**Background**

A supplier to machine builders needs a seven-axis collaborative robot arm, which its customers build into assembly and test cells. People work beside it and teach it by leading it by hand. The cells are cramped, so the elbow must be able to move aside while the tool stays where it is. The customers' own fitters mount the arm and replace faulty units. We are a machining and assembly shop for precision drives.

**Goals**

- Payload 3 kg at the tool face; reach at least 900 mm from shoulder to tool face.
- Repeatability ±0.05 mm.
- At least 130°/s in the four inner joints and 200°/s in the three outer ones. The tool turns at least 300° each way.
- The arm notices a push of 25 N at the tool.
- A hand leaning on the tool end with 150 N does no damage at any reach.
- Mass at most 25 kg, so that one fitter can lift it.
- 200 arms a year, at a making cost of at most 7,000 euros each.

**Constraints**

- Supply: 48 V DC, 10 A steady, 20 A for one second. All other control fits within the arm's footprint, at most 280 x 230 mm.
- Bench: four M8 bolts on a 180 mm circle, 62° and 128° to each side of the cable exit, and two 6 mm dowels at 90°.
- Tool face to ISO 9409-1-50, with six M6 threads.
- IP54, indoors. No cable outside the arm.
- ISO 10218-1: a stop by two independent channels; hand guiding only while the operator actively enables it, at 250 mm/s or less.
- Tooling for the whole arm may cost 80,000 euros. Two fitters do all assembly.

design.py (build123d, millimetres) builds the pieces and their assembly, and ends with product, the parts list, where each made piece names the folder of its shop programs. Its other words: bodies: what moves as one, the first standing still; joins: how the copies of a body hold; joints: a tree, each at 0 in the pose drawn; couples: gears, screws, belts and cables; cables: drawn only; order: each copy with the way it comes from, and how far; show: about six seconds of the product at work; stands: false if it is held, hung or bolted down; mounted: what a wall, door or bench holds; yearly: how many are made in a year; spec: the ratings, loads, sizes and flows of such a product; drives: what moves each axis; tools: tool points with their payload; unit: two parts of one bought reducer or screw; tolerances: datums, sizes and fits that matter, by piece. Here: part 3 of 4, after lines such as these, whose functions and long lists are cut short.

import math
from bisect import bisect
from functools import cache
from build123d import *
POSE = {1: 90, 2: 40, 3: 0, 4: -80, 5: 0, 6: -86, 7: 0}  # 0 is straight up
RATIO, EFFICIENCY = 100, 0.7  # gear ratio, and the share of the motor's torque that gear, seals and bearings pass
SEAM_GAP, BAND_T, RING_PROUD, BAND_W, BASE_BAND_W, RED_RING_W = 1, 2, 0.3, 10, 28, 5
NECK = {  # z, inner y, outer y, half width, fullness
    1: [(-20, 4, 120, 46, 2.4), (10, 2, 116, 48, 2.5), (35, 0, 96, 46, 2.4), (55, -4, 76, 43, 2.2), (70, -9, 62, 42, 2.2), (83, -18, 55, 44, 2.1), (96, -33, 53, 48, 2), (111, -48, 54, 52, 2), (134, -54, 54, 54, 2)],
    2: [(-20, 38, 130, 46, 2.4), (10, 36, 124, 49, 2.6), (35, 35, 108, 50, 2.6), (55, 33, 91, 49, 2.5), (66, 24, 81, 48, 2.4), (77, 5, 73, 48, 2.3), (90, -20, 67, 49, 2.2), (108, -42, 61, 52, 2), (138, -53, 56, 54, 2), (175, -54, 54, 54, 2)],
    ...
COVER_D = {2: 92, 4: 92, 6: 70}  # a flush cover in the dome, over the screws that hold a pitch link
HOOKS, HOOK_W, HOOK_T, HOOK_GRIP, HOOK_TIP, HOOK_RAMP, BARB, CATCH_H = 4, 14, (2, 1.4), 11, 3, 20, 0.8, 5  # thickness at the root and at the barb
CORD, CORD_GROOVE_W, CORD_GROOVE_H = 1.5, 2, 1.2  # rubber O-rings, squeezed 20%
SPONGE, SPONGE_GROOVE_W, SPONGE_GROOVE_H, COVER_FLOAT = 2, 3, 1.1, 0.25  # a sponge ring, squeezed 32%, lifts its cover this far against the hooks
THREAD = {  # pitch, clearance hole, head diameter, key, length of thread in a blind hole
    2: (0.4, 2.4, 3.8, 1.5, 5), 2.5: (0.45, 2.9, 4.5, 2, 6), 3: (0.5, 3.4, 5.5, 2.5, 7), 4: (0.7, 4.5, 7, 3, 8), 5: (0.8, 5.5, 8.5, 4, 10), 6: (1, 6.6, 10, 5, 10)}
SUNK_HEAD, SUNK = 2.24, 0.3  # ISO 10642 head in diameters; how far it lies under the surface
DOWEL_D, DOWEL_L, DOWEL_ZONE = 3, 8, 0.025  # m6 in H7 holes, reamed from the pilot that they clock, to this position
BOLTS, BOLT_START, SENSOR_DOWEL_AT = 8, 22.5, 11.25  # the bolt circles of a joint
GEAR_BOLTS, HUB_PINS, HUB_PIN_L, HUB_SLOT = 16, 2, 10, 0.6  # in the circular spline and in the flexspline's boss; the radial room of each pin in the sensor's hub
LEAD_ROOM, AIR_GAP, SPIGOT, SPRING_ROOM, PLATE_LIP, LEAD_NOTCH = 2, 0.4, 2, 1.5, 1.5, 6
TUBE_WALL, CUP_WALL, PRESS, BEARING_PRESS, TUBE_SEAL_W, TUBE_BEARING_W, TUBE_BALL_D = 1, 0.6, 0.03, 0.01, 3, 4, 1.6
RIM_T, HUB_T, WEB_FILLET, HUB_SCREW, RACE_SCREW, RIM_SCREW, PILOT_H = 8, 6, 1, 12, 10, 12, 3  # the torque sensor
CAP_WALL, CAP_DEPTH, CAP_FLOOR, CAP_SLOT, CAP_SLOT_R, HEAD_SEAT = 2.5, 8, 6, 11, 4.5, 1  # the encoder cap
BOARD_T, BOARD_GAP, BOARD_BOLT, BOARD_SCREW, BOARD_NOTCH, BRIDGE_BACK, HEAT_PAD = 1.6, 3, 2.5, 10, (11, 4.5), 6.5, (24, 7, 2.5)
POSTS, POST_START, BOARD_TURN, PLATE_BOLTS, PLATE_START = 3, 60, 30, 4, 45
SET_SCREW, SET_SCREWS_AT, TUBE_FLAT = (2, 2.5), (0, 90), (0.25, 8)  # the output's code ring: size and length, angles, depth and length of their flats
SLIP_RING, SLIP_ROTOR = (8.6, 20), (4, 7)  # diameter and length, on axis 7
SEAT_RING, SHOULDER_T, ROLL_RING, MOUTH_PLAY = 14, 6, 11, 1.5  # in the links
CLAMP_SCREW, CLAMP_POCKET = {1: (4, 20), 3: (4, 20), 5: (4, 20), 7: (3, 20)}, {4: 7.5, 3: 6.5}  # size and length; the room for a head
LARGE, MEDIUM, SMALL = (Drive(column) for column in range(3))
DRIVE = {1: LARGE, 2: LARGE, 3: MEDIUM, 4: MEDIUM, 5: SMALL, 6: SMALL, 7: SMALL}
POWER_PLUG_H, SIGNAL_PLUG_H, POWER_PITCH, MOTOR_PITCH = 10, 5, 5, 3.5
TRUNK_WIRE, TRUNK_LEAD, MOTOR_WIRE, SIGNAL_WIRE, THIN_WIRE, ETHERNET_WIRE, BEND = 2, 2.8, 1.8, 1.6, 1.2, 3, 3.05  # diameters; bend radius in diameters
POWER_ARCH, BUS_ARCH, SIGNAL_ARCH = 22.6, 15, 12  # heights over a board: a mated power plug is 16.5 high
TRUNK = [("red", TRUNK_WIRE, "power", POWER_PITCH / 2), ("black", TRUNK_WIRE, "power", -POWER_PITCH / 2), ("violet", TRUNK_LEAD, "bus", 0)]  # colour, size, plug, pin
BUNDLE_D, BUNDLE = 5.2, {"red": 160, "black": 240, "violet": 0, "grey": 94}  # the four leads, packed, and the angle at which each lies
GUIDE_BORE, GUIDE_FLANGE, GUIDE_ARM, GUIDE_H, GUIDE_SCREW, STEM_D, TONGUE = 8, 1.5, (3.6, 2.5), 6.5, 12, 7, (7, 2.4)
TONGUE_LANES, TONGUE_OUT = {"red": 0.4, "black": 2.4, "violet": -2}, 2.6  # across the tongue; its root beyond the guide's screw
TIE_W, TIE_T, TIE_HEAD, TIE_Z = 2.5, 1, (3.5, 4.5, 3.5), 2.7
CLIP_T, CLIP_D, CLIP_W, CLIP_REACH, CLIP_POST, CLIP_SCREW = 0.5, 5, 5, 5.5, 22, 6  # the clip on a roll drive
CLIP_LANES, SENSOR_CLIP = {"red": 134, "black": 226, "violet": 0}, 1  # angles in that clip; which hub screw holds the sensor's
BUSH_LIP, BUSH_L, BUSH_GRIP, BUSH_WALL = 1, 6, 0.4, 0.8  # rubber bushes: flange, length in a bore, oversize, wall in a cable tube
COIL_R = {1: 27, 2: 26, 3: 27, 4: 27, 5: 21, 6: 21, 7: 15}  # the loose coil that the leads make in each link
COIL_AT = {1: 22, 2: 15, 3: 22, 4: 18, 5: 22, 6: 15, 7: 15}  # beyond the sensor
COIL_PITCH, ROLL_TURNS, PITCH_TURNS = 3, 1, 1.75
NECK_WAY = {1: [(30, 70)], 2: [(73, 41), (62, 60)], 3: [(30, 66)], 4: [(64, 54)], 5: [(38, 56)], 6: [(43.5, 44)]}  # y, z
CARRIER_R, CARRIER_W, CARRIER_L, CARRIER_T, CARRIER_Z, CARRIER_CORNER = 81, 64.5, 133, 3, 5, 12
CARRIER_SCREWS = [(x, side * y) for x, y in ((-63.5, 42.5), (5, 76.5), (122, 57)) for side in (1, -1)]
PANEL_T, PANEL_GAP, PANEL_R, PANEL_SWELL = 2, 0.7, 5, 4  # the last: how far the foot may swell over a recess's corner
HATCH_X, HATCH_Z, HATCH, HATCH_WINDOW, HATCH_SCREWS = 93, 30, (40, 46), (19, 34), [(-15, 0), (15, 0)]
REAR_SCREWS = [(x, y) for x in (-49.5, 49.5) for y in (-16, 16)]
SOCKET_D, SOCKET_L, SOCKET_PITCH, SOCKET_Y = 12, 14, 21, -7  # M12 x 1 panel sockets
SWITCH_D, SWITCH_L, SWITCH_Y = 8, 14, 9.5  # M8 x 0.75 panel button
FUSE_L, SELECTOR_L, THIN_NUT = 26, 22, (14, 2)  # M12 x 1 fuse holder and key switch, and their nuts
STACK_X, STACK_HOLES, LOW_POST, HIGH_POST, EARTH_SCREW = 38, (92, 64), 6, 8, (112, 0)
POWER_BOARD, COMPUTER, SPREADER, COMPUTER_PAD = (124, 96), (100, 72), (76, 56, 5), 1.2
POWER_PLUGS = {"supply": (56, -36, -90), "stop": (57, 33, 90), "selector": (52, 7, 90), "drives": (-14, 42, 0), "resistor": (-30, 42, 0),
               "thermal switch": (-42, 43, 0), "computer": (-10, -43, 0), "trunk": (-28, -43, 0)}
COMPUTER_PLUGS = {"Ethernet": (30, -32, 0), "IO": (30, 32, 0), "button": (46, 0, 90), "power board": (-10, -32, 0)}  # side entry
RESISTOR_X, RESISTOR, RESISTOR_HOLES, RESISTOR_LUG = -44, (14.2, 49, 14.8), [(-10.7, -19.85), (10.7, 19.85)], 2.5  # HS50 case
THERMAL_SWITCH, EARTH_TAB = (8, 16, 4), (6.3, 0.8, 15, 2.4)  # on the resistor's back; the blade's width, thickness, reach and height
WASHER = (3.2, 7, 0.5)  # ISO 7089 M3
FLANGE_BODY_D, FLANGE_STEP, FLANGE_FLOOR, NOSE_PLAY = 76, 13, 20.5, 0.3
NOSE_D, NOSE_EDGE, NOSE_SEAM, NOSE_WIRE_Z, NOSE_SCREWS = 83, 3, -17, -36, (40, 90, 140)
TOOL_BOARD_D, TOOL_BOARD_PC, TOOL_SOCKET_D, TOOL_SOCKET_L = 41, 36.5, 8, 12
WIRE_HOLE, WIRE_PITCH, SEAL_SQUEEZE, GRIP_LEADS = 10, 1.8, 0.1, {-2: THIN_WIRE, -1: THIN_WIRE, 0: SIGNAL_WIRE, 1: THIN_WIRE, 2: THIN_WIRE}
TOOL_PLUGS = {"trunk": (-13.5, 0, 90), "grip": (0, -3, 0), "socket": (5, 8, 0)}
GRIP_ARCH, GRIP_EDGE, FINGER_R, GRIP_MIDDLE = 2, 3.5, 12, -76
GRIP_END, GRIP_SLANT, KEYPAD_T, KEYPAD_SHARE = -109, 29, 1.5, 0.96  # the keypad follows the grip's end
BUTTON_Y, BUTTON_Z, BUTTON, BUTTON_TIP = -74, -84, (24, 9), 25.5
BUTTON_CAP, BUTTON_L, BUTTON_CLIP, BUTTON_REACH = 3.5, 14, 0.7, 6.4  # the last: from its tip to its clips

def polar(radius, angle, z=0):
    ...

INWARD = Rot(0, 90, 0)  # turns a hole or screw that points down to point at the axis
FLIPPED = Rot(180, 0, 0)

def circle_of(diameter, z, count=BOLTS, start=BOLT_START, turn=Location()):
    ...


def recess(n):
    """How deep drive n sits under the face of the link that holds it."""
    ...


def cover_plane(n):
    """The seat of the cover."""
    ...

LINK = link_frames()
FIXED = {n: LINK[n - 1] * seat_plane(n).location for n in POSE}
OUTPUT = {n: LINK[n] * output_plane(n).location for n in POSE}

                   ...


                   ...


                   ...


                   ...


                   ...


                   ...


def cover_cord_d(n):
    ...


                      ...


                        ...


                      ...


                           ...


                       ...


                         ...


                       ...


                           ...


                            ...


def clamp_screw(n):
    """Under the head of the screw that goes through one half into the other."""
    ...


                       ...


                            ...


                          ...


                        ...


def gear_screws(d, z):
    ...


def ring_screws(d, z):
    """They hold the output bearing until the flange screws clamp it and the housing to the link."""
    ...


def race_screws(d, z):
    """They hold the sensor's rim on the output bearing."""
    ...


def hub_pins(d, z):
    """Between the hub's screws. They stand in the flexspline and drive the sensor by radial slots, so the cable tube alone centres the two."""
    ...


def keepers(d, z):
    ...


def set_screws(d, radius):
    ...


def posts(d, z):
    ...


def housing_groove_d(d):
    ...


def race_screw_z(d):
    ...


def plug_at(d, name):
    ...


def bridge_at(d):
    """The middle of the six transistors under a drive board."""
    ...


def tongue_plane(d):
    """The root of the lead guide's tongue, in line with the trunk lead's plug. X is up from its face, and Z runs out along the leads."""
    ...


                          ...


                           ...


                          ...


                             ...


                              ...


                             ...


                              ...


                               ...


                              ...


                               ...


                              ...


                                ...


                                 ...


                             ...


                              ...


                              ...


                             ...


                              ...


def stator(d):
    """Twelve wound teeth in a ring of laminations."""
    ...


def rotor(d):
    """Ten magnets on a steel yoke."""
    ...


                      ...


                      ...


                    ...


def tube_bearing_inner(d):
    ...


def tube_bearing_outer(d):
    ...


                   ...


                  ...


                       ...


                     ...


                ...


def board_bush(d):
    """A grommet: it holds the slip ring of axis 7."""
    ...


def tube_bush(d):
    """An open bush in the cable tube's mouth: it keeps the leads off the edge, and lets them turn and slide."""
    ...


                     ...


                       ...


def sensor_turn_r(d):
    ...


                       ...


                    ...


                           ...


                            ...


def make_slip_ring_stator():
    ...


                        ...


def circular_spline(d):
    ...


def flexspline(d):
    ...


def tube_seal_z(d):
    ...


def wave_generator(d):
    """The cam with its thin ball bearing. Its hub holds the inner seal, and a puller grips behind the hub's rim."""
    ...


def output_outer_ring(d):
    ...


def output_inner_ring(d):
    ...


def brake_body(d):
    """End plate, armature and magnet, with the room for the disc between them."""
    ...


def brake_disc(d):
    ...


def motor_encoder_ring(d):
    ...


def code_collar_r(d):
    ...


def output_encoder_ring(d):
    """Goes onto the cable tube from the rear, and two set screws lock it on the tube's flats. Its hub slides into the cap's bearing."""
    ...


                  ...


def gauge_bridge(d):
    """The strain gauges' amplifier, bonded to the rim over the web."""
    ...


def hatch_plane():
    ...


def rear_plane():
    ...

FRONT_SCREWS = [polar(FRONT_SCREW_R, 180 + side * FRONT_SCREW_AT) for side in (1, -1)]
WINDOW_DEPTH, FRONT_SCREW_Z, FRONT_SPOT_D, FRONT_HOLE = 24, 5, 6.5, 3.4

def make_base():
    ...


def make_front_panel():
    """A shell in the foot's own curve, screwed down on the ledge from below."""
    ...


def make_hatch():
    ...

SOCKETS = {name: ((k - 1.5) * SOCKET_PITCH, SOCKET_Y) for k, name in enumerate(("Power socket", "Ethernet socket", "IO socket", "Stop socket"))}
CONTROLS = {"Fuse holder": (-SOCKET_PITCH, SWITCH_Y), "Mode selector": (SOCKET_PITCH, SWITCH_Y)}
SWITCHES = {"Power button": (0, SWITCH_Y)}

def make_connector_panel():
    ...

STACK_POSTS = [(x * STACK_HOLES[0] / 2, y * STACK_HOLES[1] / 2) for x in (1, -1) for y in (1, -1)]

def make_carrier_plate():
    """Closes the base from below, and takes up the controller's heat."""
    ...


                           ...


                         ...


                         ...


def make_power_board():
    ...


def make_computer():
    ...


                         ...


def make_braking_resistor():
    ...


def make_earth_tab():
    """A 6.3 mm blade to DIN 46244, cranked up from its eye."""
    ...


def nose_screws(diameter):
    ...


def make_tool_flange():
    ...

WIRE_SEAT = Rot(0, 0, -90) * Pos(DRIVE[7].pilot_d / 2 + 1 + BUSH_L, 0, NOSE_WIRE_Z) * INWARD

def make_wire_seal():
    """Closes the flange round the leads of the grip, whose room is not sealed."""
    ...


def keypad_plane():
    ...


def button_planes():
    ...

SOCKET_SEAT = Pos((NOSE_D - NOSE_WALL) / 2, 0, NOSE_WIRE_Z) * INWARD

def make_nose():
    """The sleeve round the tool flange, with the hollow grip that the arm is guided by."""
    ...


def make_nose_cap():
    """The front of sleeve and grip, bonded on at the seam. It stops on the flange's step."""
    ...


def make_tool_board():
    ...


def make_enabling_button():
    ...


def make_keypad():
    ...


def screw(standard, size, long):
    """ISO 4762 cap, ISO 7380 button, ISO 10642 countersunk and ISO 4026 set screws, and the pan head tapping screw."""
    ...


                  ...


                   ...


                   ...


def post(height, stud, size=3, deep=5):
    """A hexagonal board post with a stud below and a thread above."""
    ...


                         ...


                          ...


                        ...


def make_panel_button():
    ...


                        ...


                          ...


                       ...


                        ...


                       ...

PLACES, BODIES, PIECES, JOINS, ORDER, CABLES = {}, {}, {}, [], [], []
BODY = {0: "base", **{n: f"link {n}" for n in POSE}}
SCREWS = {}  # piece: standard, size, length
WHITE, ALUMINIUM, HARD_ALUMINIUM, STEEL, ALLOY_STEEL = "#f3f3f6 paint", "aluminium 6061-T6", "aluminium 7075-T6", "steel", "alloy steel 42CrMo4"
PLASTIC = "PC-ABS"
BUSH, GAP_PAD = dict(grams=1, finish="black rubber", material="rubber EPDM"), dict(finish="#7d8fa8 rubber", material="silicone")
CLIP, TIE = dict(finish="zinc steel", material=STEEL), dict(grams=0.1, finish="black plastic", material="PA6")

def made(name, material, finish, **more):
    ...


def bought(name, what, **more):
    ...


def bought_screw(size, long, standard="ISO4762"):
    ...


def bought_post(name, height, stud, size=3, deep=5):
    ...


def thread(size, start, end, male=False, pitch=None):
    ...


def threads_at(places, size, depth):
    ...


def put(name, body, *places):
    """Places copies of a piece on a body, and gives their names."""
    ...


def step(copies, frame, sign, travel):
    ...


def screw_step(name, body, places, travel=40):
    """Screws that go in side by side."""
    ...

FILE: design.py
def join(how, one, *others):
    JOINS.extend([one[0], other[0], how] for other in others)


def copy_of(n, piece):
    """The copy of a piece that drive n has."""
    return f"{DRIVE[n].name} {piece}-{sum(DRIVE[k] is DRIVE[n] for k in range(1, n + 1))}"


def drive_pieces(d):
    """Names the pieces of one size of drive."""
    size, shaft = d.name, d.journal
    motor = f"frameless servo motor {d.stator_d} x {d.stack}, 48 V {d.watts} W, {d.motor_torque} N m"
    gear = f"strain wave reducer, cup component set size {d.gear_size}, {RATIO}:1, {d.gear_mean} N m average and {d.peak} N m peak, guaranteed for rare overloads to {d.overload} N m"
    roller = f"sealed, preloaded crossed roller bearing with mounting holes {d.ring_bore} x {d.flange_d} x {d.ring_h}, C0 {d.static_kn} kN"
    slim = f"shielded thin-section ball bearing {d.tube_bearing}, {d.code_hub} x {d.tube_bearing_d} x {TUBE_BEARING_W}"
    brake = f"spring-applied hollow-shaft brake {d.brake_d} x {d.brake_w}, 48 V 5 W, {d.brake_torque} N m"
    races, lips = dict(finish=STEEL, material="bearing steel 100Cr6"), dict(finish="black rubber", material="rubber NBR")
    for piece, material, finish in (("housing", ALUMINIUM, "aluminium"), ("rear plate", ALUMINIUM, "aluminium"), ("encoder cap", ALUMINIUM, "aluminium"),
                                    ("motor shaft", ALLOY_STEEL, STEEL), ("torque sensor", HARD_ALUMINIUM, "aluminium"), ("cable tube", ALLOY_STEEL, STEEL)):
        made(f"{size} {piece}", material, finish)
    for piece, what, more in (
            ("stator", motor, dict(grams=d.stator_g, finish="copper", material="electrical steel M270-35A")),
            ("rotor", motor, dict(grams=d.rotor_g, finish="blackened steel", material=STEEL)),
            ("circular spline", gear, dict(grams=d.spline_g, finish=STEEL, material=STEEL)),
            ("flexspline", gear, dict(grams=d.flexspline_g, finish=STEEL, material=STEEL, threads=threads_at(circle_of(d.hub_pc, d.cup_z), d.hub_bolt, d.boss_h))),
            ("wave generator", gear, dict(grams=d.generator_g, finish=STEEL, material=STEEL)),
            ("output bearing outer ring", roller, dict(grams=d.outer_ring_g, **races)),
            ("output bearing inner ring", roller, dict(grams=d.inner_ring_g, **races, threads=threads_at(race_screws(d, d.cup_z), d.plate_bolt, THREAD[d.plate_bolt][4]))),
            ("ball bearing outer ring", f"BEARING {d.bearing}", {}),
            ("ball bearing inner ring", f"BEARING {d.bearing}", {}),
            ("tube bearing outer ring", slim, dict(grams=3, **races)),
            ("tube bearing inner ring", slim, dict(grams=2, **races)),
            ("wave spring", f"wave spring for a {d.bearing_d} mm bearing, 3 free, {SPRING_ROOM} fitted", dict(grams=1, finish="blackened steel", material="spring steel")),
            ("shaft seal", f"radial shaft seal {shaft} x {d.seal_d} x {d.seal_w}", dict(grams=2, **lips)),
            ("tube seal", f"radial shaft seal {d.tube_d} x {d.tube_seal_d} x {TUBE_SEAL_W}", dict(grams=1, **lips)),
            ("brake", brake, dict(grams=d.brake_g, finish="blackened steel", material=STEEL)),
            ("brake disc", brake, dict(grams=round(d.brake_g / 20), finish="#6b4f36 plastic", material="phenolic laminate")),
            ("motor encoder ring", f"magnetic code ring {d.encoder_bore} x {d.code_d + 7}", dict(grams=12, finish="dark grey plastic", material=STEEL)),
            ("output encoder ring", f"magnetic code ring with set-screw hub {d.tube_d} x {d.code_d}",
             dict(grams=10, finish="dark grey plastic", material=STEEL, threads=threads_at(set_screws(d, code_collar_r(d)), SET_SCREW[0], code_collar_r(d) - d.tube_d / 2))),
            ("read head", f"dual absolute encoder read head {d.head_d} mm, 5 V, with a batteryless turn counter and a four-core cable", dict(grams=4, finish="green plastic", material="FR4")),
            ("gauge bridge", f"shear strain gauge full bridge with amplifier, 5 V, for a {d.sensor_d} mm sensor", dict(grams=d.bridge_g, finish="green plastic", material="FR4")),
            ("sensor clip", f"lined steel P-clip {SIGNAL_WIRE} mm for M{d.hub_bolt}", dict(grams=round(d.hub_bolt / 6, 1), **CLIP)),
            ("housing O-ring", f"ORING {housing_groove_d(d):g}x{CORD}", dict(material="rubber NBR")),
            ("hub pin", f"ISO2338 {d.pin_d}x{HUB_PIN_L}", {})):
        bought(f"{size} {piece}", what, **more)


def spacers(body, places):
    return put(bought("Spacer", f"nylon spacer 5 x 2.7 x {BOARD_GAP}", grams=0.1, finish="white plastic", material="PA6"), body, *places)


def slip_ring_z(d):
    """Under the flange of the slip ring, which lies on the board's grommet."""
    return d.board_z - BOARD_T - BUSH_LIP


def board_frame(n):
    """On the plugs' side of drive n's board, with Z away from the drive."""
    return FIXED[n] * Pos(0, 0, DRIVE[n].board_z - BOARD_T) * FLIPPED


def guide_frame(n):
    """With X along the lead guide's arm."""
    return board_frame(n) * Rot(0, 0, -POST_START)


def clip_frame(n):
    """On top of the post beside the board's notch, with the leads along Y."""
    return board_frame(n) * Pos(-DRIVE[n].post_pc / 2, 0, CLIP_POST) * Rot(0, 0, -90)


def tie(name, n, guide, place):
    """The step that ties leads to the guide of drive n."""
    strap = put(bought(name, f"heat-stabilised cable tie {TIE_W} x 100, drawn round the {name.split()[0].lower()}", **TIE), BODY[n - 1], guide_frame(n) * place)
    join("tie", guide, strap)
    return {"put": strap, "in_place": "tied"}

def build_drive(n):
    """Drive n as a group that is built, wired and tested on the bench, and changed as a whole. Its leads are threaded before their plugs go on."""
    d, fixed, output = DRIVE[n], FIXED[n], OUTPUT[n]
    on, out, fast = BODY[n - 1], BODY[n], f"rotor {n}"

    def part(piece, body, z=0.0):
        return put(f"{d.name} {piece}", body, (output if body == out else fixed) * Pos(0, 0, z))

    def front(copies, travel=45): return step(copies, fixed, 1, travel)
    def rear(copies, travel=45): return step(copies, fixed, -1, travel)

    def screws(size, long, places, frame=fixed, body=on):
        return screw_step(bought_screw(size, long), body, [frame * at for at in places], long + 25)

    case, winding, seal = part("housing", on), part("stator", on), part("shaft seal", on, d.front - d.seal_w)
    shaft, magnets = part("motor shaft", fast), part("rotor", fast)
    inner = [part("ball bearing inner ring", fast, z) for z in (d.wall_z, d.plate_z - d.bearing_w)]
    outer = [part("ball bearing outer ring", on, z) for z in (d.wall_z, d.plate_z - d.bearing_w)]
    plate, motor_ring = part("rear plate", on), part("motor encoder ring", fast)
    generator, inner_seal, cup = part("wave generator", fast), part("tube seal", fast, tube_seal_z(d)), part("flexspline", out)
    cap, head, code_ring = part("encoder cap", on), part("read head", on, d.head_z), part("output encoder ring", out)
    cap_race, ring_race = (part(f"tube bearing {side} ring", body, d.cap_z) for side, body in (("outer", on), ("inner", out)))
    sensor, bridge, tube = part("torque sensor", out), part("gauge bridge", out), part("cable tube", out, d.cap_z)
    dowel = put("Dowel", out, output * Pos(polar(d.rim_pc / 2, SENSOR_DOWEL_AT, d.output_z - DOWEL_L / 2)))
    pins = put(f"{d.name} hub pin", out, *(output * at for at in hub_pins(d, d.cup_z + HUB_T - HUB_PIN_L)))
    board_size, board_at = "Small" if d is SMALL else "Large", fixed * Pos(0, 0, d.board_z) * FLIPPED * Rot(0, 0, BOARD_TURN)
    board = put(made(f"{board_size} drive board", "FR4", "green plastic"), on, board_at)
    heat_pad = put(bought("Thermal pad", "self-adhesive silicone gap pad {} x {} x {}, 5 W/mK".format(*HEAT_PAD), grams=1.3, **GAP_PAD), on, board_at * Pos(*bridge_at(d), -BOARD_GAP))
    join("glue", case, winding)
    join("glue", plate, outer[1])  # retaining compound, which sets while the wave spring holds the preload
    join("press", case, seal, outer[0])  # the housing is warmed for the bearing; the seals are sold oversize
    join("press", shaft, *inner, generator)
    join("press", generator, inner_seal)
    join("glue", shaft, magnets, motor_ring)
    join("press", cap, cap_race)
    join("glue", cap, head, heat_pad)
    join("glue", sensor, bridge)
    join("press", sensor, tube, dowel)
    join("press", cup, *([pin] for pin in pins))
    mouth = put(bought(f"{d.name} tube bush", f"open flanged cable bush for a {d.tube_d - 2 * TUBE_WALL} mm bore", **BUSH), out, output * Pos(0, 0, d.cup_z + HUB_T))
    join("press", mouth, tube)
    hub_screws, board_screws = circle_of(d.hub_pc, d.cup_z + HUB_T), posts(d, d.board_z - BOARD_T)
    clip = put(f"{d.name} sensor clip", out, output * hub_screws[SENSOR_CLIP])
    hub_screws[SENSOR_CLIP] *= Pos(0, 0, 2 * CLIP_T)
    bush, leads = [front(mouth, 15)], []
    if n in (3, 5, 7):
        leads = [screw_step(bought_post("Clip post", CLIP_POST, BOARD_SCREW, BOARD_BOLT, CLIP_SCREW), on, [fixed * board_screws.pop(1)]),
                 rear(put(bought("Trunk clip", f"lined steel P-clip {CLIP_D} mm for M{BOARD_BOLT}", grams=0.6, **CLIP), on, clip_frame(n)), 15),
                 screws(BOARD_BOLT, CLIP_SCREW, [Pos(0, 0, 2 * CLIP_T)], clip_frame(n))]
    if n == 7:  # its two turns of travel are too many for twisting leads
        unit, rotor_z = "capsule slip ring {} x {}, 12 ways, 60 V 2 A".format(*SLIP_RING), slip_ring_z(d) + SLIP_RING[1]
        grip = put(bought("Slip ring bush", f"rubber bush for a {d.tube_d - 2 * TUBE_WALL} mm bore", **BUSH), out, output * Pos(0, 0, rotor_z + SLIP_ROTOR[1] - BUSH_L))
        capsule = put(bought("Slip ring stator", unit, grams=5, finish="black plastic", material="PA6"), on, fixed * Pos(0, 0, slip_ring_z(d)))
        stub = put(bought("Slip ring rotor", unit, grams=0.3, finish="black plastic", material="PA6"), out, output * Pos(0, 0, rotor_z))
        grommet = put(bought("Small board bush", f"open cable grommet for a {d.board_hole} mm hole", **BUSH), on, board_at)
        join("snap", board, grommet)  # a rubber grommet, buttoned into its hole
        join("press", grip, tube, stub)
        join("press", grommet, capsule)
        bush, leads = [*bush, rear(grip, 30)], [{"put": grommet, "in_place": "opened"}, rear(capsule + stub, 35), *leads]
    else:
        guide = put(made(f"{board_size} {'roll' if n % 2 else 'pitch'} guide", "PA12", "white plastic"), on, guide_frame(n))
        leads = [rear(guide, 15), screws(BOARD_BOLT, GUIDE_SCREW, [board_screws.pop(0) * Pos(0, 0, GUIDE_ARM[1])]),
                 tie("Stem tie", n, guide, Pos((STEM_D - BUNDLE_D) / 2, 0, TIE_Z)), *leads]
        if n % 2 == 0:  # on the leads that hang out of the link, just before the drive goes in
            leads.append(tie("Tongue tie", n, guide, tongue_plane(d).location * Pos((TRUNK_WIRE - TONGUE[1]) / 2, 0, TIE_Z) * Rot(0, 0, 180)))
    return [
        {"group": f"sensor {n}", "steps": [{"put": sensor}, rear(tube, 15), front(dowel, 15), front(bridge, 15)]},
        {"group": f"shaft {n}", "steps": [{"put": shaft}, rear(magnets, 70), front(inner[0] + outer[0]), rear(inner[1] + outer[1])]},
        {"group": f"generator {n}", "steps": [{"put": generator}, front(inner_seal, 10)]},
        {"group": f"cap {n}", "steps": [{"put": cap}, rear(cap_race + ring_race, 15), front(head), rear(heat_pad, 10)]},
        {"group": f"drive {n}", "steps": [
            {"put": case}, rear(winding), front(seal, 25), rear([f"@shaft {n}"], 70),
            front([f"@generator {n}"], 25),  # pressed on to its shoulder while the shaft stands on its bare rear end
            rear(part("wave spring", on, d.brake_z + PLATE_LIP)), rear(plate), screws(d.plate_bolt, d.plate_screw - 2, keepers(d, d.rim_z)),
            rear(part("brake", on) + part("brake disc", fast), 30), screws(d.plate_bolt, d.brake_screw, circle_of(d.brake_pc, d.encoder_z, POSTS, 0, FLIPPED)), rear(motor_ring, 15),
            front(part("circular spline", on), 25), screws(d.gear_bolt, d.gear_screw, gear_screws(d, d.spline_z)), front(cup, 25), front(pins, HUB_PIN_L),
            front(part("output bearing outer ring", on) + part("output bearing inner ring", out), 30), screws(d.plate_bolt, d.ring_screw, ring_screws(d, d.flange_z)),
            front([f"@sensor {n}"], d.tube_l + 10),  # a thin sleeve takes the seal's lip over the tube's flats
            screws(d.plate_bolt, RACE_SCREW, race_screws(d, race_screw_z(d)), output, out),
            front(clip, 15), screws(d.hub_bolt, HUB_SCREW, hub_screws, output, out), *bush,
            rear(code_ring, 20), *(screw_step(bought_screw(*SET_SCREW, "ISO4026"), out, [output * at], 8) for at in set_screws(d, d.tube_d / 2 - TUBE_FLAT[0] + SET_SCREW[1])),
            rear([f"@cap {n}"]), screws(d.plate_bolt, d.plate_screw, circle_of(d.plate_pc, d.rim_z - CAP_WALL, PLATE_BOLTS, PLATE_START, FLIPPED)),
            rear(spacers(on, [fixed * at for at in posts(d, d.cap_z)]), 10), rear(board, 15), screws(BOARD_BOLT, BOARD_SCREW, board_screws), *leads,
            {"put": part("housing O-ring", on, d.groove_z - CORD_GROOVE_W / 2), "in_place": "opened"}]}]


def build_joint(n, holder):
    """Puts drive n into the link that holds it and the next link onto its sensor. Gives that link."""
    d, fixed, output, on, out = DRIVE[n], FIXED[n], OUTPUT[n], BODY[n - 1], BODY[n]
    dowel = put(bought("Dowel", f"ISO2338 {DOWEL_D}x{DOWEL_L}"), on, fixed * Pos(d.flange_pc / 2, 0, -DOWEL_L / 2))
    ORDER.extend(build_drive(n))
    join("press", holder, dowel)
    if n in (1, 7):
        red = put(made("Base wear ring" if n == 1 else "Wrist wear ring", ALUMINIUM, "#cf1f2a anodised"), on, fixed * Pos(0, 0, recess(n) - RED_RING_W))
        join("glue", holder, red)
        ORDER.append(step(red, fixed, 1, 15))
    ORDER.extend([step(dowel, fixed, 1, 50), step([f"@drive {n}"], fixed, 1, 130),
                  screw_step(bought_screw(d.bolt, d.flange_screw), on, [fixed * at for at in circle_of(d.flange_pc, d.flange_z)], 70)])
    ORDER.extend(close_base() if n == 1 else [])
    place = {1: "Base", 2: "Upper arm", 3: "Upper arm", 4: "Elbow", 5: "Forearm", 6: "Wrist", 7: "Wrist"}[n]
    rubber = put(made(f"{place} band", "rubber NBR", "#39393c rubber"), out, output * Pos(0, 0, recess(n)))
    shell = put(made("Tool flange", ALUMINIUM, "aluminium") if n == 7 else made(f"Link {n}", "aluminium A356", WHITE), out, LINK[n])
    ORDER.extend([build_wrist(shell), step(["@wrist"], fixed, 1, 70)] if n == 7 else [step(shell, fixed, 1, 70)])
    if n % 2:
        sides = [output * Pos(0, 0, d.output_z) * Rot(0, 0, turn) for turn in (0, 180)]
        halves = put(made(f"{place} clamp", ALLOY_STEEL, "blackened steel"), out, *sides)
        join("clamp", halves, shell, [copy_of(n, "torque sensor")])
        ORDER.extend(step([half], side * INWARD, 1, 60) for half, side in zip(halves, sides))
        ORDER.extend(screw_step(bought_screw(*CLAMP_SCREW[n]), out, [side * clamp_screw(n)], 50) for side in sides)
    else:
        ORDER.append(screw_step(bought_screw(d.bolt, RIM_SCREW), out, [output * at for at in circle_of(d.rim_pc, d.output_z + SHOULDER_T)], 70))
    ORDER.append({"put": rubber, "in_place": "opened"})  # it waits stretched on the link beside the seam, and is let into its step
    return shell


def build_covers():
    for n in COVER_D:
        name, seat = "Wrist cover" if DRIVE[n] is SMALL else "Arm cover", LINK[n] * cover_plane(n).location
        sponge = bought(f"{name} O-ring", f"closed-cell EPDM sponge ring {cover_cord_d(n)} x {SPONGE}", grams=0.5, finish="black rubber", material="foam")
        cord = put(sponge, BODY[n], seat * Pos(0, 0, (COVER_FLOAT - SPONGE_GROOVE_H) / 2))
        lid = put(made(name, PLASTIC, WHITE), BODY[n], seat * Pos(0, 0, COVER_FLOAT) * Rot(0, 0, 90 - 180 / HOOKS))  # its notch away from the neck
        join("snap", lid, [f"Link {n}-1"])
        ORDER.extend([step(cord, seat, 1, 12), step(lid, seat, 1, 30)])


def build_wrist(flange):
    """Flange, nose and grip as a group. All their leads are threaded inward and plugged in through the flange's open back."""
    at, body = LINK[7], BODY[7]
    seats = circle_of(TOOL_BOARD_PC, -FLANGE_FLOOR, 2, 90, FLIPPED)
    wire_seal = put(bought("Wire seal", f"split five-way sealing insert for a {WIRE_HOLE} mm hole", **BUSH), body, at * WIRE_SEAT)
    nose, cap = (put(made(name, PLASTIC, WHITE), body, at) for name in ("Nose", "Nose cap"))
    buttons = put(bought("Enabling button", "three-position enabling switch 24 V 1 A, IP65, snap-in", grams=6, finish="#26262a plastic", material="PA6"), body, *(at * p.location for p in button_planes()))
    keypad = put(bought("Keypad", "self-adhesive six-key teaching keypad 5 V, IP65", grams=4, finish="#39393c plastic", material="PC"), body, at * keypad_plane().location)
    socket = bought("Tool socket", "M8 8-pin panel socket 30 V 1.5 A, IP67", grams=6, finish="nickel", material="brass C360", threads=[thread(TOOL_SOCKET_D, (0, 0, 0), (0, 0, -TOOL_SOCKET_L), True, 1)])
    join("press", flange, wire_seal)
    join("snap", nose, buttons[:1], buttons[1:])
    join("glue", nose, keypad, cap)
    return {"group": "wrist", "steps": [
        {"put": flange}, step(spacers(body, [at * p for p in seats]), at, -1, 50),
        step(put(made("Tool board", "FR4", "green plastic"), body, at * TOOL_BOARD), at, -1, 50),
        screw_step(bought_screw(BOARD_BOLT, BOARD_SCREW), body, [at * p * Pos(0, 0, BOARD_GAP + BOARD_T) for p in seats], 50),
        step(nose, at, 1, 130), *(screw_step(bought_screw(3, 8, "ISO10642"), body, [at * p], 15) for p in nose_screws(NOSE_D - 2 * SUNK)),
        screw_step(socket, body, [at * SOCKET_SEAT], 20),
        *(step([b], at * p.location, 1, 25) for b, p in zip(buttons, button_planes())), step(keypad, at * keypad_plane().location, 1, 10), step(cap, at, 1, 20),
        {"put": wire_seal, "in_place": "opened"}]}  # laid round the leads and squeezed in from inside


TOOL_BOARD = Pos(0, 0, -FLANGE_FLOOR - BOARD_GAP) * FLIPPED
COMPUTER_AT = Pos(STACK_X, 0, CARRIER_Z + LOW_POST)
POWER_BOARD_AT = COMPUTER_AT * Pos(0, 0, BOARD_T + HIGH_POST)


def build_base():
    """The casting with its front panel. Gives the casting."""
    at, body = LINK[0], BODY[0]
    casting = put(made("Base", "aluminium A356", WHITE), body, at)
    ORDER.extend([{"put": casting}, step(put(made("Front panel", PLASTIC, WHITE), body, at), at, 1, 170),
                  screw_step(bought_screw(2.9, 9.5, "TAPPING"), body, [at * Pos(p) * Pos(0, 0, FRONT_SCREW_Z) * FLIPPED for p in FRONT_SCREWS], 20)])
    return casting


def close_base():
    """The steps that follow drive 1. Its leads and the connector panel's hang out of the open floor, and are plugged in with the controller 100 mm off."""
    at, body, button = LINK[0], BODY[0], bought_screw(3, 6, "ISO7380")

    def board_post(name, height, stud, level):
        return screw_step(bought_post(name, height, stud), body, [at * Pos(STACK_X + x, y, level) for x, y in STACK_POSTS])

    def sealed(plate, name, place):
        """Gives the steps that stick a foam gasket onto a plate."""
        foam = put(made(name, "foam", "black rubber"), body, place)
        join("glue", plate, foam)
        return {"put": plate}, step(foam, place, 1, 10)

    resistor = bought("Braking resistor", "metal-clad braking resistor 2.7 ohm 50 W, 1100 W for 0.4 s, with a thermal switch that opens at 120 C", grams=38, finish="#c9a83c paint", material=ALUMINIUM)
    computer = bought("Computer", "Pico-ITX control computer with heat spreader, RS485, Ethernet and 24 V I/O, 36 to 60 V 12 W", grams=130, finish="green plastic", material="FR4")
    heat_pad = put(bought("Computer pad", "self-adhesive silicone gap pad {} x {} x {}, 3 W/mK".format(*SPREADER[:2], COMPUTER_PAD), grams=14, **GAP_PAD), body, at * Pos(STACK_X, 0, CARRIER_Z))
    carrier = put(made("Carrier plate", "aluminium 5052-H32", "aluminium"), body, at * Pos(0, 0, CARRIER_Z - CARRIER_T))
    join("glue", carrier, heat_pad)
    rear, hatch = at * rear_plane().location, at * hatch_plane().location
    sockets = {"Power socket": "M12 L-coded panel plug with earth pin 63 V 16 A, IP67", "Ethernet socket": "M12 X-coded Ethernet panel socket, IP67",
               "IO socket": "M12 8-pin panel socket 30 V 2 A, IP67", "Stop socket": "M12 12-pin panel socket 30 V 1.5 A, IP67"}
    plated, barrel = dict(finish="nickel", material="brass C360"), [thread(SOCKET_D, (0, 0, 0), (0, 0, -SOCKET_L), True, 1)]
    bought("Power button", "8 mm push button with status lamp 24 V 1 A, IP65", grams=5, **plated, threads=[thread(SWITCH_D, (0, 0, 0), (0, 0, -SWITCH_L), True, 0.75)])
    bought("Mode selector", "12 mm key switch, two poles, three positions, break before make, 30 V 1 A, IP65", grams=14, **plated, threads=barrel)
    bought("Fuse holder", "panel fuse holder 16 A, IP67, with a 5 x 20 fuse T12.5 A 125 V DC", grams=7, finish="black plastic", material="PA6", threads=barrel)
    button_nut = bought("Button nut", "panel nut M8 x 0.75", grams=0.6, **plated, threads=[thread(SWITCH_D, (0, 0, 0), (0, 0, 2), pitch=0.75)])
    control_nut = bought("Control nut", "panel nut M12 x 1", grams=1, **plated, threads=[thread(SOCKET_D, (0, 0, 0), (0, 0, THIN_NUT[1]), pitch=1)])
    for name, what in sockets.items():
        bought(name, what, grams=18, **plated, threads=barrel)
    nut = bought("Socket nut", "ISO4035 M12x1")
    lugs, behind = [at * Pos(RESISTOR_X + x, y, CARRIER_Z + RESISTOR_LUG) for x, y in RESISTOR_HOLES], Pos(0, 0, -PANEL_T)
    earth, on_tab = at * Pos(*EARTH_SCREW, CARRIER_Z), Pos(0, 0, EARTH_TAB[1])
    return [
        {"group": "sockets", "steps": [
            *sealed(put(made("Connector panel", "aluminium 5052-H32", "#39393c paint"), body, rear * behind), "Panel gasket", rear * behind * FLIPPED),
            *(screw_step(name, body, [rear * Pos(x, y)], 20) for name, (x, y) in SOCKETS.items()),
            step(put(nut, body, *(rear * Pos(x, y, -PANEL_T - 6) for x, y in SOCKETS.values())), rear, -1, 20),
            *(screw_step(name, body, [rear * Pos(x, y)], 20) for name, (x, y) in SWITCHES.items()),
            step(put(button_nut, body, *(rear * Pos(x, y, -PANEL_T - 2) for x, y in SWITCHES.values())), rear, -1, 20),
            *(screw_step(name, body, [rear * Pos(x, y)], 35) for name, (x, y) in CONTROLS.items()),
            step(put(control_nut, body, *(rear * Pos(x, y, -PANEL_T - THIN_NUT[1]) for x, y in CONTROLS.values())), rear, -1, 30)]},
        step(["@sockets"], rear, 1, 40),
        screw_step(button, body, [rear * Pos(x, y) for x, y in REAR_SCREWS], 15),
        {"group": "controller", "steps": [
            *sealed(carrier, "Carrier gasket", at * Pos(0, 0, CARRIER_Z)), step(heat_pad, at, 1, 10),
            step(put(resistor, body, at * Pos(RESISTOR_X, 0, CARRIER_Z)), at, 1, 20),
            step(put(bought("Earth tab", "blade tab 6.3 x 0.8 with an M3 eye", grams=0.8, finish="nickel", material="brass C260"), body, earth), at, 1, 10),
            screw_step(bought("Washer", "ISO7089 M3"), body, [*lugs, earth * on_tab]),
            screw_step(bought_screw(3, 6), body, [lug * Pos(0, 0, WASHER[2]) for lug in lugs]),
            screw_step(bought_screw(3, 4), body, [earth * on_tab * Pos(0, 0, WASHER[2])]),
            board_post("Low post", LOW_POST, CARRIER_T, CARRIER_Z),
            step(put(computer, body, at * COMPUTER_AT), at, 1, 20),
            board_post("High post", HIGH_POST, 6, CARRIER_Z + LOW_POST + BOARD_T),
            step(put(made("Power board", "FR4", "green plastic"), body, at * POWER_BOARD_AT), at, 1, 30),
            screw_step(button, body, [at * POWER_BOARD_AT * Pos(x, y, BOARD_T) for x, y in STACK_POSTS])]},
        step(["@controller"], at, -1, 70),
        screw_step(bought_screw(3, 8, "ISO7380"), body, [at * Pos(x, y, CARRIER_Z - CARRIER_T) * FLIPPED for x, y in CARRIER_SCREWS], 15),
        {"group": "hatch", "steps": [*sealed(put(made("Hatch", "aluminium 5052-H32", WHITE), body, hatch * behind), "Hatch gasket", hatch * behind * FLIPPED)]},
        step(["@hatch"], hatch, 1, 15),
        screw_step(button, body, [hatch * Pos(x, y) for x, y in HATCH_SCREWS], 15)]


def build_arm():
    holder = build_base()
    for d in (LARGE, MEDIUM, SMALL):
        drive_pieces(d)
    for n in POSE:
        holder = build_joint(n, holder)
    build_covers()


# ================================================================ cables
def cable(size, colour, *runs):
    """Runs of corners, each given as body, frame, points. A corner is bent to BEND diameters, or to the radius that a fourth figure gives."""
    corners = [(body, (frame * Pos(*point[:3])).position, [*point[3:], BEND * size][0]) for body, frame, *points in runs for point in map(tuple, points)]
    ways = [(b - a).normalized() for (_, a, _), (_, b, _) in zip(corners, corners[1:])]
    through = [(*corners[0][:2], ways[0])]
    for (body, corner, radius), before, after in zip(corners[1:], ways, ways[1:]):
        angle = math.radians(before.get_angle(after))
        inward, start, parts = (after - before * after.dot(before)).normalized(), corner - before * radius * math.tan(angle / 2), math.ceil(angle / 0.9)
        through += [(body, start + (before * math.sin(a) + inward * (1 - math.cos(a))) * radius, before * math.cos(a) + inward * math.sin(a))
                    for a in (angle * k / parts for k in range(parts + 1))]
    through.append((*corners[-1][:2], ways[-1]))
    CABLES.append({"d": size, "finish": f"{colour} rubber", "through": [[body, [round(v, 3) for v in at], [round(v, 4) for v in way]] for body, at, way in through]})


def pin_at(plug, shift=0.0):
    x, y, turn = plug
    return Vector(x, y) + polar(shift, turn)


def drive_pin(d, name, shift=0.0):
    return pin_at(plug_at(d, name), shift).rotate(Axis.Z, BOARD_TURN)


def over(place, height):
    return Vector(place.X, place.Y, height)


def coil(radius, turns, z):
    """The corners of a loose coil about Z, which starts on X."""
    quarters = round(4 * turns)
    bends = [(*polar(radius * math.sqrt(2), 90 * k + 45, z + COIL_PITCH * (k + 0.5) / 4), radius - (1 if 0 < k < quarters - 1 else 9)) for k in range(quarters)]
    return [polar(radius, 0, z), *bends, polar(radius, 360 * turns, z + COIL_PITCH * turns)]


def slip_ring_ends(shift):
    """Where a lead leaves the slip ring: over the board, and in the cable tube."""
    return Vector(0, shift, BUSH_LIP + 1), Vector(0, shift, slip_ring_z(DRIVE[7]) + SLIP_RING[1] + SLIP_ROTOR[1])


def lane(colour, size):
    """Where a lead lies in the bundle that is tied to a guide's stem."""
    return polar((BUNDLE_D - size) / 2, BUNDLE[colour])


def wire_drive(n):
    """Motor, brake and encoders reach the board through its notch; the torque sensor through its clip, a loose turn and the cable tube."""
    d, on, out, fixed, board = DRIVE[n], BODY[n - 1], BODY[n], FIXED[n], board_frame(n)
    notch, winding = 2.2 - d.board_d / 2, 1.2 - d.stator_d / 2

    def lead(size, colour, y, plug, shift, height, start, *way):
        pin = drive_pin(d, plug, shift)
        cable(size, colour, (on, fixed, *((x, y, z) for x, z in start)), (on, board, *way, over(pin, height), pin))

    for k, colour in zip((-1, 0, 1), ("yellow", "green", "blue")):
        y = k * (MOTOR_WIRE + 0.1)
        lead(MOTOR_WIRE, colour, y, "motor", k * MOTOR_PITCH, POWER_ARCH - 0.6, [(winding, d.stack_z - d.stack), (winding, d.brake_z), (notch, d.encoder_z - 2)],
             (notch, -y, 10), (1.2 * y + 1 - d.post_pc / 2, 9.5 - y, POWER_ARCH - 0.6))
    for k, y in enumerate((-3.5, -4.8)):
        z = d.encoder_z + 4
        lead(THIN_WIRE, "white", y, "brake", 1.25 * (0.5 - k), SIGNAL_ARCH - k, [(-math.sqrt(d.brake_d ** 2 / 4 - y * y), z + 2), (notch, z)], (notch, -y, SIGNAL_ARCH - k))
    z, y = d.head_z + BOARD_T, 4
    lead(SIGNAL_WIRE, "grey", y, "encoder", 0, SIGNAL_ARCH, [(-math.sqrt(d.head_d ** 2 / 4 - y * y), z), (notch, z + 6)], (notch, -y, SIGNAL_ARCH), (-11, -9, SIGNAL_ARCH))
    r, pin, at, clip_at = sensor_turn_r(d), drive_pin(d, "sensor"), lane("grey", SIGNAL_WIRE), BOLT_START + 360 * SENSOR_CLIP / BOLTS
    z, top, arch = d.cup_z + HUB_T + CLIP_T + SIGNAL_WIRE / 2, d.output_z + 7, SIGNAL_ARCH - 0.5
    turn = [(r, 0, d.cup_z + HUB_T), (*polar(r / math.cos(math.radians(clip_at / 2)), clip_at / 2, z), r - 6),
            *((*polar(r * math.sqrt(2), clip_at + 45 + 90 * k, z + (top - z) * k / 2), r - less) for k, less in enumerate((3, 3, 6))), polar(r, clip_at + 270, top)]
    if n == 7:
        outer, inner = slip_ring_ends(1)
        cable(SIGNAL_WIRE, "grey", (out, OUTPUT[n], *turn, over(inner, top), inner))
        cable(SIGNAL_WIRE, "grey", (on, board, outer, over(outer, arch), over(pin, arch), pin))
    else:
        cable(SIGNAL_WIRE, "grey", (out, OUTPUT[n], *turn), (out, fixed, (at.X, -at.Y, top)), (on, board, over(at, arch), over(pin, arch), pin))


def wire_joint(n):
    """Supply and trunk lead go from drive n past the tie on its guide, through its cable tube and a loose coil, to the tie or clip before the next board.
    They are laid untwisted at mid-travel, so tube and coil share the joint's turn between the two grips. The coil also lets the next drive be plugged in outside its link."""
    d, next_d, on, out = DRIVE[n], DRIVE[n + 1], BODY[n - 1], BODY[n]
    for k, (colour, size, plug, shift) in enumerate(TRUNK):
        pin, end, at, side = drive_pin(d, f"{plug} out", shift), drive_pin(next_d, f"{plug} in", shift), lane(colour, size), 3 * (k - 1)
        height, z = POWER_ARCH if plug == "power" else BUS_ARCH, d.output_z + COIL_AT[n] - side
        if n % 2:  # round the edge of a pitch drive's board, and in along the tongue
            x, y, level = tongue_plane(next_d).from_local_coords((TRUNK_WIRE - size / 2, TONGUE_LANES[colour], TIE_Z + TIE_W + BEND * size + 0.3))
            turn = tongue_plane(next_d).origin.X - 7 + 2.5 * k
            way = [(turn, y, level), (turn, y - 9.5, height)] * (plug == "power")
            grip, arrival = (out, guide_frame(n + 1), (x, y, 4 * k - 18), (x, y, level), *way), height
        else:  # through the clip on a roll drive's post
            held = polar((CLIP_D - size) / 2, CLIP_LANES[colour])
            x, level = CLIP_REACH - held.X, CLIP_T + CLIP_D / 2 + held.Y
            grip = out, clip_frame(n + 1), (x, -CLIP_W - 2, level), (x, CLIP_W + 1.5 + 2 * (k == 1), level), *[(x + 2, next_d.post_pc / 2 - 3, -5)] * (plug == "bus")
            arrival = POWER_ARCH + 1.5 * (n < 6) if plug == "power" else BUS_ARCH - 0.5
        cable(size, colour, (on, board_frame(n), pin, over(pin, height), over(at, height)), (out, FIXED[n], (at.X, -at.Y, z)),
              (out, OUTPUT[n], *coil(COIL_R[n] + side, ROLL_TURNS if n % 2 else PITCH_TURNS, z)), (out, LINK[n], *((-side, *corner) for corner in NECK_WAY[n])),
              grip, (out, board_frame(n + 1), over(end, arrival), end))


def wire_base():
    at, body, drive = LINK[0], BODY[0], board_frame(1)
    power, computer, rear = at * POWER_BOARD_AT * Pos(0, 0, BOARD_T), at * COMPUTER_AT * Pos(0, 0, BOARD_T + SIGNAL_PLUG_H / 2), at * rear_plane().location
    resistor, high = at * Pos(RESISTOR_X, 0, CARRIER_Z), POWER_BOARD_AT.position.Z + BOARD_T + POWER_ARCH

    def socket(name, shift=0.0, rise=0.0, straight=12, long=SOCKET_L):
        x, y = {**SOCKETS, **CONTROLS, **SWITCHES}[name]
        return body, rear, (x + shift, y + rise, -long), (x + shift, y + rise, -long - straight)

    def plug(frame, pin, height):
        return body, frame, over(pin, height), pin

    def side_plug(name, straight=11):
        x, y, turn = COMPUTER_PLUGS[name]
        outward = Vector(1, 0) if turn else Vector(0, math.copysign(1, y))
        return body, computer, Vector(x, y) + outward * (4 + straight), Vector(x, y) + outward * 4

    def back(run):
        return *run[:2], *run[:1:-1]

    def loop(*corners):
        """Slack that lets the controller be plugged in, and taken out again, 100 mm under the base."""
        return body, at, *corners

    (x, y), half = CONTROLS["Fuse holder"], POWER_PITCH / 2
    cable(TRUNK_WIRE, "red", socket("Power socket", -half, 1.5, 9), (body, rear, (x - 13, y, -FUSE_L + 3), (x - SOCKET_D / 2, y, -FUSE_L + 3)))  # to the holder's side terminal
    cable(TRUNK_WIRE, "red", socket("Fuse holder", straight=9, long=FUSE_L), loop((96, -21, 53), (48, -21, 53), (48, -38.5, high)), plug(power, pin_at(POWER_PLUGS["supply"], half), POWER_ARCH))
    cable(TRUNK_WIRE, "black", socket("Power socket", half, 1.5, 15), loop((106, -29, 53), (58, -25, 53), (58, -35, high)), plug(power, pin_at(POWER_PLUGS["supply"], -half), POWER_ARCH))
    for colour, size, _, shift in TRUNK[:2]:
        cable(size, colour, back(plug(power, pin_at(POWER_PLUGS["drives"], shift), POWER_ARCH)),
              loop((14 + shift, 56 + shift / 2, 49 + shift), (-38, 44, 52 + shift), (-54, 4, 52 + shift), (-54 + shift, 4, 32), (-38 + shift, 30 - shift, 29)),
              plug(drive, drive_pin(LARGE, "power in", shift), POWER_ARCH))
    (x, y), (_, thick, reach, rise) = EARTH_SCREW, EARTH_TAB
    z, floor = CARRIER_Z + rise + thick / 2, CARRIER_Z + 1.5
    cable(TRUNK_WIRE, "#9acd32", socket("Power socket", 0, -2.5, 8),  # ends in a locking receptacle on the tab
          loop((x + 1, -45, floor + 1), (x - 14, -45, floor), (x - 14, 46, floor), (x, 46, z), (x, y + reach, z)))
    cable(TRUNK_LEAD, "yellow", socket("Stop socket"), loop((108, 46, 53), (58, 48.5, 53), (58, 33, 42.5)), plug(power, pin_at(POWER_PLUGS["stop"]), 20.3))
    cable(TRUNK_LEAD, "orange", socket("Mode selector", long=SELECTOR_L), loop((97, 21, 53.5), (45, 21, 53.5), (45, 7, 42.5)), plug(power, pin_at(POWER_PLUGS["selector"]), 20.3))
    cable(SIGNAL_WIRE, "blue", socket("Power button", straight=8), loop((109, 0, 53), (52, -3, 53), (52, -8, 42), (103, -6, 42)), side_plug("button", 15))
    cable(ETHERNET_WIRE, "green", socket("Ethernet socket"), loop((106, -50.5, 10), (106, -50.5, 48), (68, -50.5, 48)), side_plug("Ethernet", 14.5))
    cable(TRUNK_WIRE, "brown", socket("IO socket"), loop((106, 50.5, 10), (106, 50.5, 48), (68, 50.5, 48)), side_plug("IO", 14.5))
    cable(TRUNK_WIRE, "grey", back(plug(power, pin_at(POWER_PLUGS["computer"]), 15)), loop((28, -57, 37)), side_plug("power board", 21))
    cable(TRUNK_LEAD, TRUNK[2][0], back(plug(power, pin_at(POWER_PLUGS["trunk"]), 28)), loop((-38, -38, 52), (-32, -50, 34), (19, -52, 32), (25, -16, 32)),
          plug(drive, drive_pin(LARGE, "bus in"), 19))
    for side in (1, -1):
        end, height = side * (RESISTOR[1] / 2 + 5), RESISTOR[2] / 2
        way = [(-44, 40, high)] if side > 0 else [(-30, 52, 36), (-60, 16, 16), (-60, -22, 14), (-52, -36, 26)]
        cable(TRUNK_WIRE, "white", back(plug(power, pin_at(POWER_PLUGS["resistor"], side * POWER_PITCH / 2), POWER_ARCH + side + 1)), loop(*way),
              (body, resistor, (0, end + side * 10, height), (0, end, height)))
        end, height = THERMAL_SWITCH[1] / 2, RESISTOR[2] + THERMAL_SWITCH[2] / 2
        cable(THIN_WIRE, "white", back(plug(power, pin_at(POWER_PLUGS["thermal switch"], side), 13 + side)), loop((-28 + side, 40 - side, 24 + side)),
              (body, resistor, (2 * side, end + 14, height), (2 * side, end, height)))


def wire_nose():
    at, body = LINK[7], BODY[7]
    board, height = at * TOOL_BOARD * Pos(0, 0, BOARD_T), TOOL_BOARD.position.Z - BOARD_T - NOSE_WIRE_Z
    pin, (outer, inner), z = drive_pin(SMALL, "bus out"), slip_ring_ends(-1), SMALL.output_z + COIL_AT[7]
    cable(SIGNAL_WIRE, "violet", (BODY[6], board_frame(7), pin, over(pin, SIGNAL_ARCH), over(outer, SIGNAL_ARCH), outer))
    pin = pin_at(TOOL_PLUGS["trunk"])  # its coil lets it be plugged in with the flange a hand's width off
    cable(SIGNAL_WIRE, "violet", (body, OUTPUT[7], inner, over(inner, z), *coil(COIL_R[7], ROLL_TURNS + 0.25, z)), (body, board, over(pin, height + 4), pin))
    for k, size in GRIP_LEADS.items():  # two leads to each button, and the keypad's between them
        pin, x, z = pin_at(TOOL_PLUGS["grip"], 1.25 * k), WIRE_PITCH * k, BUTTON_Z + (4 if k % 2 else -4)
        end = [(x, BUTTON_Y, NOSE_WIRE_Z), (x, BUTTON_Y, z), (math.copysign(BUTTON_TIP - BUTTON_L, k), BUTTON_Y, z)] if k else [(0, GRIP_MIDDLE, NOSE_WIRE_Z), (0, GRIP_MIDDLE, GRIP_END)]
        cable(size, "white" if k else "grey", (body, board, pin, over(pin, height)), (body, at, (x, -FLANGE_BODY_D / 4, NOSE_WIRE_Z), *end))
    pin = pin_at(TOOL_PLUGS["socket"])
    cable(TRUNK_WIRE, "black", (body, board, pin, over(pin, height)), (body, at * SOCKET_SEAT, (0, 0, -TOOL_SOCKET_L - 10), (0, 0, -TOOL_SOCKET_L)))


def wire_arm():
    wire_base()
    for n in POSE:
        wire_drive(n)
    for n in NECK:
        wire_joint(n)
    wire_nose()


build_arm()
wire_arm()

if __name__ == "__main__":
    def copies(name, piece):
        return [place * piece for place in PLACES[name]]

    def screws(name):
        return copies(name, screw(*SCREWS[name]))

    assembly = Compound(children=[
        *copies("Base", make_base()),  # Base
        *copies("Carrier plate", make_carrier_plate()),  # Carrier plate
        *copies("Front panel", make_front_panel()),  # Front panel
        *copies("Carrier gasket", make_carrier_gasket()),  # Carrier gasket
        *copies("Power board", make_power_board()),  # Power board
        *copies("Connector panel", make_connector_panel()),  # Connector panel
        *copies("Panel gasket", make_panel_gasket()),  # Panel gasket
        *copies("Hatch", make_hatch()),  # Hatch
        *copies("Hatch gasket", make_hatch_gasket()),  # Hatch gasket
        *copies("Base wear ring", make_base_wear_ring()),  # Base wear ring
        *copies("Base band", make_base_band()),  # Base band
        *copies("Link 1", make_link_1()),  # Link 1
        *copies("Base clamp", make_base_clamp()),  # Base clamp
        *copies("Upper arm band", make_upper_arm_band()),  # Upper arm band
        *copies("Link 2", make_link_2()),  # Link 2
        *copies("Link 3", make_link_3()),  # Link 3
        *copies("Upper arm clamp", make_upper_arm_clamp()),  # Upper arm clamp
        *copies("Elbow band", make_elbow_band()),  # Elbow band
        *copies("Link 4", make_link_4()),  # Link 4
        *copies("Forearm band", make_forearm_band()),  # Forearm band
        *copies("Link 5", make_link_5()),  # Link 5
        *copies("Forearm clamp", make_forearm_clamp()),  # Forearm clamp
        *copies("Wrist band", make_wrist_band()),  # Wrist band
        *copies("Link 6", make_link_6()),  # Link 6
        *copies("Wrist wear ring", make_wrist_wear_ring()),  # Wrist wear ring
        *copies("Tool flange", make_tool_flange()),  # Tool flange
        *copies("Nose", make_nose()),  # Nose
        *copies("Nose cap", make_nose_cap()),  # Nose cap
        *copies("Tool board", make_tool_board()),  # Tool board
        *copies("Wrist clamp", make_wrist_clamp()),  # Wrist clamp
        *copies("Arm cover", make_arm_cover()),  # Arm cover
        *copies("Wrist cover", make_wrist_cover()),  # Wrist cover
        *copies("Arm cover O-ring", cover_o_ring(2)),  # Arm cover O-ring
        *copies("Wrist cover O-ring", cover_o_ring(6)),  # Wrist cover O-ring
        *copies("Computer pad", make_computer_pad()),  # Computer pad
        *copies("Braking resistor", make_braking_resistor()),  # Braking resistor
        *copies("Washer", make_washer()),  # Washer
        *copies("Low post", post(LOW_POST, CARRIER_T)),  # Low post
        *copies("Computer", make_computer()),  # Computer
        *copies("High post", post(HIGH_POST, 6)),  # High post
        *copies("Power socket", make_power_socket()),  # Power socket
        *copies("Ethernet socket", make_signal_socket()),  # Ethernet socket
        *copies("IO socket", make_signal_socket()),  # IO socket
        *copies("Stop socket", make_signal_socket()),  # Stop socket
        *copies("Socket nut", make_socket_nut()),  # Socket nut
        *copies("Power button", make_panel_button()),  # Power button
        *copies("Fuse holder", make_fuse_holder()),  # Fuse holder
        *copies("Mode selector", make_mode_selector()),  # Mode selector
        *copies("Control nut", make_control_nut()),  # Control nut
        *copies("Earth tab", make_earth_tab()),  # Earth tab
        *copies("Button nut", make_button_nut()),  # Button nut
        *copies("Dowel", make_dowel()),  # Dowel
        *copies("Thermal pad", make_thermal_pad()),  # Thermal pad
        *copies("Spacer", make_spacer()),  # Spacer
        *copies("Stem tie", make_stem_tie()),  # Stem tie
        *copies("Tongue tie", make_tongue_tie()),  # Tongue tie
        *copies("Clip post", post(CLIP_POST, BOARD_SCREW, BOARD_BOLT, CLIP_SCREW)),  # Clip post
        *copies("Trunk clip", make_trunk_clip()),  # Trunk clip
        *copies("Small board bush", board_bush(SMALL)),  # Small board bush
        *copies("Slip ring bush", make_slip_ring_bush()),  # Slip ring bush
        *copies("Slip ring stator", make_slip_ring_stator()),  # Slip ring stator
        *copies("Slip ring rotor", make_slip_ring_rotor()),  # Slip ring rotor
        *copies("Wire seal", make_wire_seal()),  # Wire seal
        *copies("Enabling button", make_enabling_button()),  # Enabling button
        *copies("Keypad", make_keypad()),  # Keypad
        *copies("Tool socket", make_tool_socket()),  # Tool socket
        *copies("Large housing", make_large_housing()),  # Large housing
        *copies("Large stator", stator(LARGE)),  # Large stator
        *copies("Large shaft seal", shaft_seal(LARGE)),  # Large shaft seal
        *copies("Large motor shaft", make_large_motor_shaft()),  # Large motor shaft
        *copies("Large rotor", rotor(LARGE)),  # Large rotor
        *copies("Large ball bearing inner ring", bearing_inner(LARGE)),  # Large ball bearing inner ring
        *copies("Large ball bearing outer ring", bearing_outer(LARGE)),  # Large ball bearing outer ring
        *copies("Large rear plate", make_large_rear_plate()),  # Large rear plate
        *copies("Large motor encoder ring", motor_encoder_ring(LARGE)),  # Large motor encoder ring
        *copies("Large wave generator", wave_generator(LARGE)),  # Large wave generator
        *copies("Large tube seal", tube_seal(LARGE)),  # Large tube seal
        *copies("Large encoder cap", make_large_encoder_cap()),  # Large encoder cap
        *copies("Large read head", read_head(LARGE)),  # Large read head
        *copies("Large output encoder ring", output_encoder_ring(LARGE)),  # Large output encoder ring
        *copies("Large tube bearing outer ring", tube_bearing_outer(LARGE)),  # Large tube bearing outer ring
        *copies("Large tube bearing inner ring", tube_bearing_inner(LARGE)),  # Large tube bearing inner ring
        *copies("Large torque sensor", make_large_torque_sensor()),  # Large torque sensor
        *copies("Large gauge bridge", gauge_bridge(LARGE)),  # Large gauge bridge
        *copies("Large cable tube", make_large_cable_tube()),  # Large cable tube
        *copies("Large hub pin", hub_pin(LARGE)),  # Large hub pin
        *copies("Large drive board", make_large_drive_board()),  # Large drive board
        *copies("Large roll guide", make_large_roll_guide()),  # Large roll guide
        *copies("Large pitch guide", make_large_pitch_guide()),  # Large pitch guide
        *copies("Large sensor clip", sensor_clip(LARGE)),  # Large sensor clip
        *copies("Large tube bush", tube_bush(LARGE)),  # Large tube bush
        *copies("Large wave spring", wave_spring(LARGE)),  # Large wave spring
        *copies("Large brake", brake_body(LARGE)),  # Large brake
        *copies("Large brake disc", brake_disc(LARGE)),  # Large brake disc
        *copies("Large circular spline", circular_spline(LARGE)),  # Large circular spline
        *copies("Large flexspline", flexspline(LARGE)),  # Large flexspline
        *copies("Large output bearing outer ring", output_outer_ring(LARGE)),  # Large output bearing outer ring
        *copies("Large output bearing inner ring", output_inner_ring(LARGE)),  # Large output bearing inner ring
        *copies("Large housing O-ring", housing_o_ring(LARGE)),  # Large housing O-ring
        *copies("Medium housing", make_medium_housing()),  # Medium housing
        *copies("Medium stator", stator(MEDIUM)),  # Medium stator
        *copies("Medium shaft seal", shaft_seal(MEDIUM)),  # Medium shaft seal
        *copies("Medium motor shaft", make_medium_motor_shaft()),  # Medium motor shaft
        *copies("Medium rotor", rotor(MEDIUM)),  # Medium rotor
        *copies("Medium ball bearing inner ring", bearing_inner(MEDIUM)),  # Medium ball bearing inner ring
        *copies("Medium ball bearing outer ring", bearing_outer(MEDIUM)),  # Medium ball bearing outer ring
        *copies("Medium rear plate", make_medium_rear_plate()),  # Medium rear plate
        *copies("Medium motor encoder ring", motor_encoder_ring(MEDIUM)),  # Medium motor encoder ring
        *copies("Medium wave generator", wave_generator(MEDIUM)),  # Medium wave generator
        *copies("Medium tube seal", tube_seal(MEDIUM)),  # Medium tube seal
        *copies("Medium encoder cap", make_medium_encoder_cap()),  # Medium encoder cap
        *copies("Medium read head", read_head(MEDIUM)),  # Medium read head
        *copies("Medium output encoder ring", output_encoder_ring(MEDIUM)),  # Medium output encoder ring
        *copies("Medium tube bearing outer ring", tube_bearing_outer(MEDIUM)),  # Medium tube bearing outer ring
        *copies("Medium tube bearing inner ring", tube_bearing_inner(MEDIUM)),  # Medium tube bearing inner ring
        *copies("Medium torque sensor", make_medium_torque_sensor()),  # Medium torque sensor
        *copies("Medium gauge bridge", gauge_bridge(MEDIUM)),  # Medium gauge bridge
        *copies("Medium cable tube", make_medium_cable_tube()),  # Medium cable tube
        *copies("Medium hub pin", hub_pin(MEDIUM)),  # Medium hub pin
        *copies("Medium sensor clip", sensor_clip(MEDIUM)),  # Medium sensor clip
        *copies("Medium tube bush", tube_bush(MEDIUM)),  # Medium tube bush
        *copies("Medium wave spring", wave_spring(MEDIUM)),  # Medium wave spring
        *copies("Medium brake", brake_body(MEDIUM)),  # Medium brake
        *copies("Medium brake disc", brake_disc(MEDIUM)),  # Medium brake disc
        *copies("Medium circular spline", circular_spline(MEDIUM)),  # Medium circular spline
        *copies("Medium flexspline", flexspline(MEDIUM)),  # Medium flexspline
        *copies("Medium output bearing outer ring", output_outer_ring(MEDIUM)),  # Medium output bearing outer ring
        *copies("Medium output bearing inner ring", output_inner_ring(MEDIUM)),  # Medium output bearing inner ring
        *copies("Medium housing O-ring", housing_o_ring(MEDIUM)),  # Medium housing O-ring
        *copies("Small housing", make_small_housing()),  # Small housing
        *copies("Small stator", stator(SMALL)),  # Small stator
        *copies("Small shaft seal", shaft_seal(SMALL)),  # Small shaft seal
        *copies("Small motor shaft", make_small_motor_shaft()),  # Small motor shaft
        *copies("Small rotor", rotor(SMALL)),  # Small rotor
        *copies("Small ball bearing inner ring", bearing_inner(SMALL)),  # Small ball bearing inner ring
        *copies("Small ball bearing outer ring", bearing_outer(SMALL)),  # Small ball bearing outer ring
        *copies("Small rear plate", make_small_rear_plate()),  # Small rear plate
        *copies("Small motor encoder ring", motor_encoder_ring(SMALL)),  # Small motor encoder ring
        *copies("Small wave generator", wave_generator(SMALL)),  # Small wave generator
        *copies("Small tube seal", tube_seal(SMALL)),  # Small tube seal
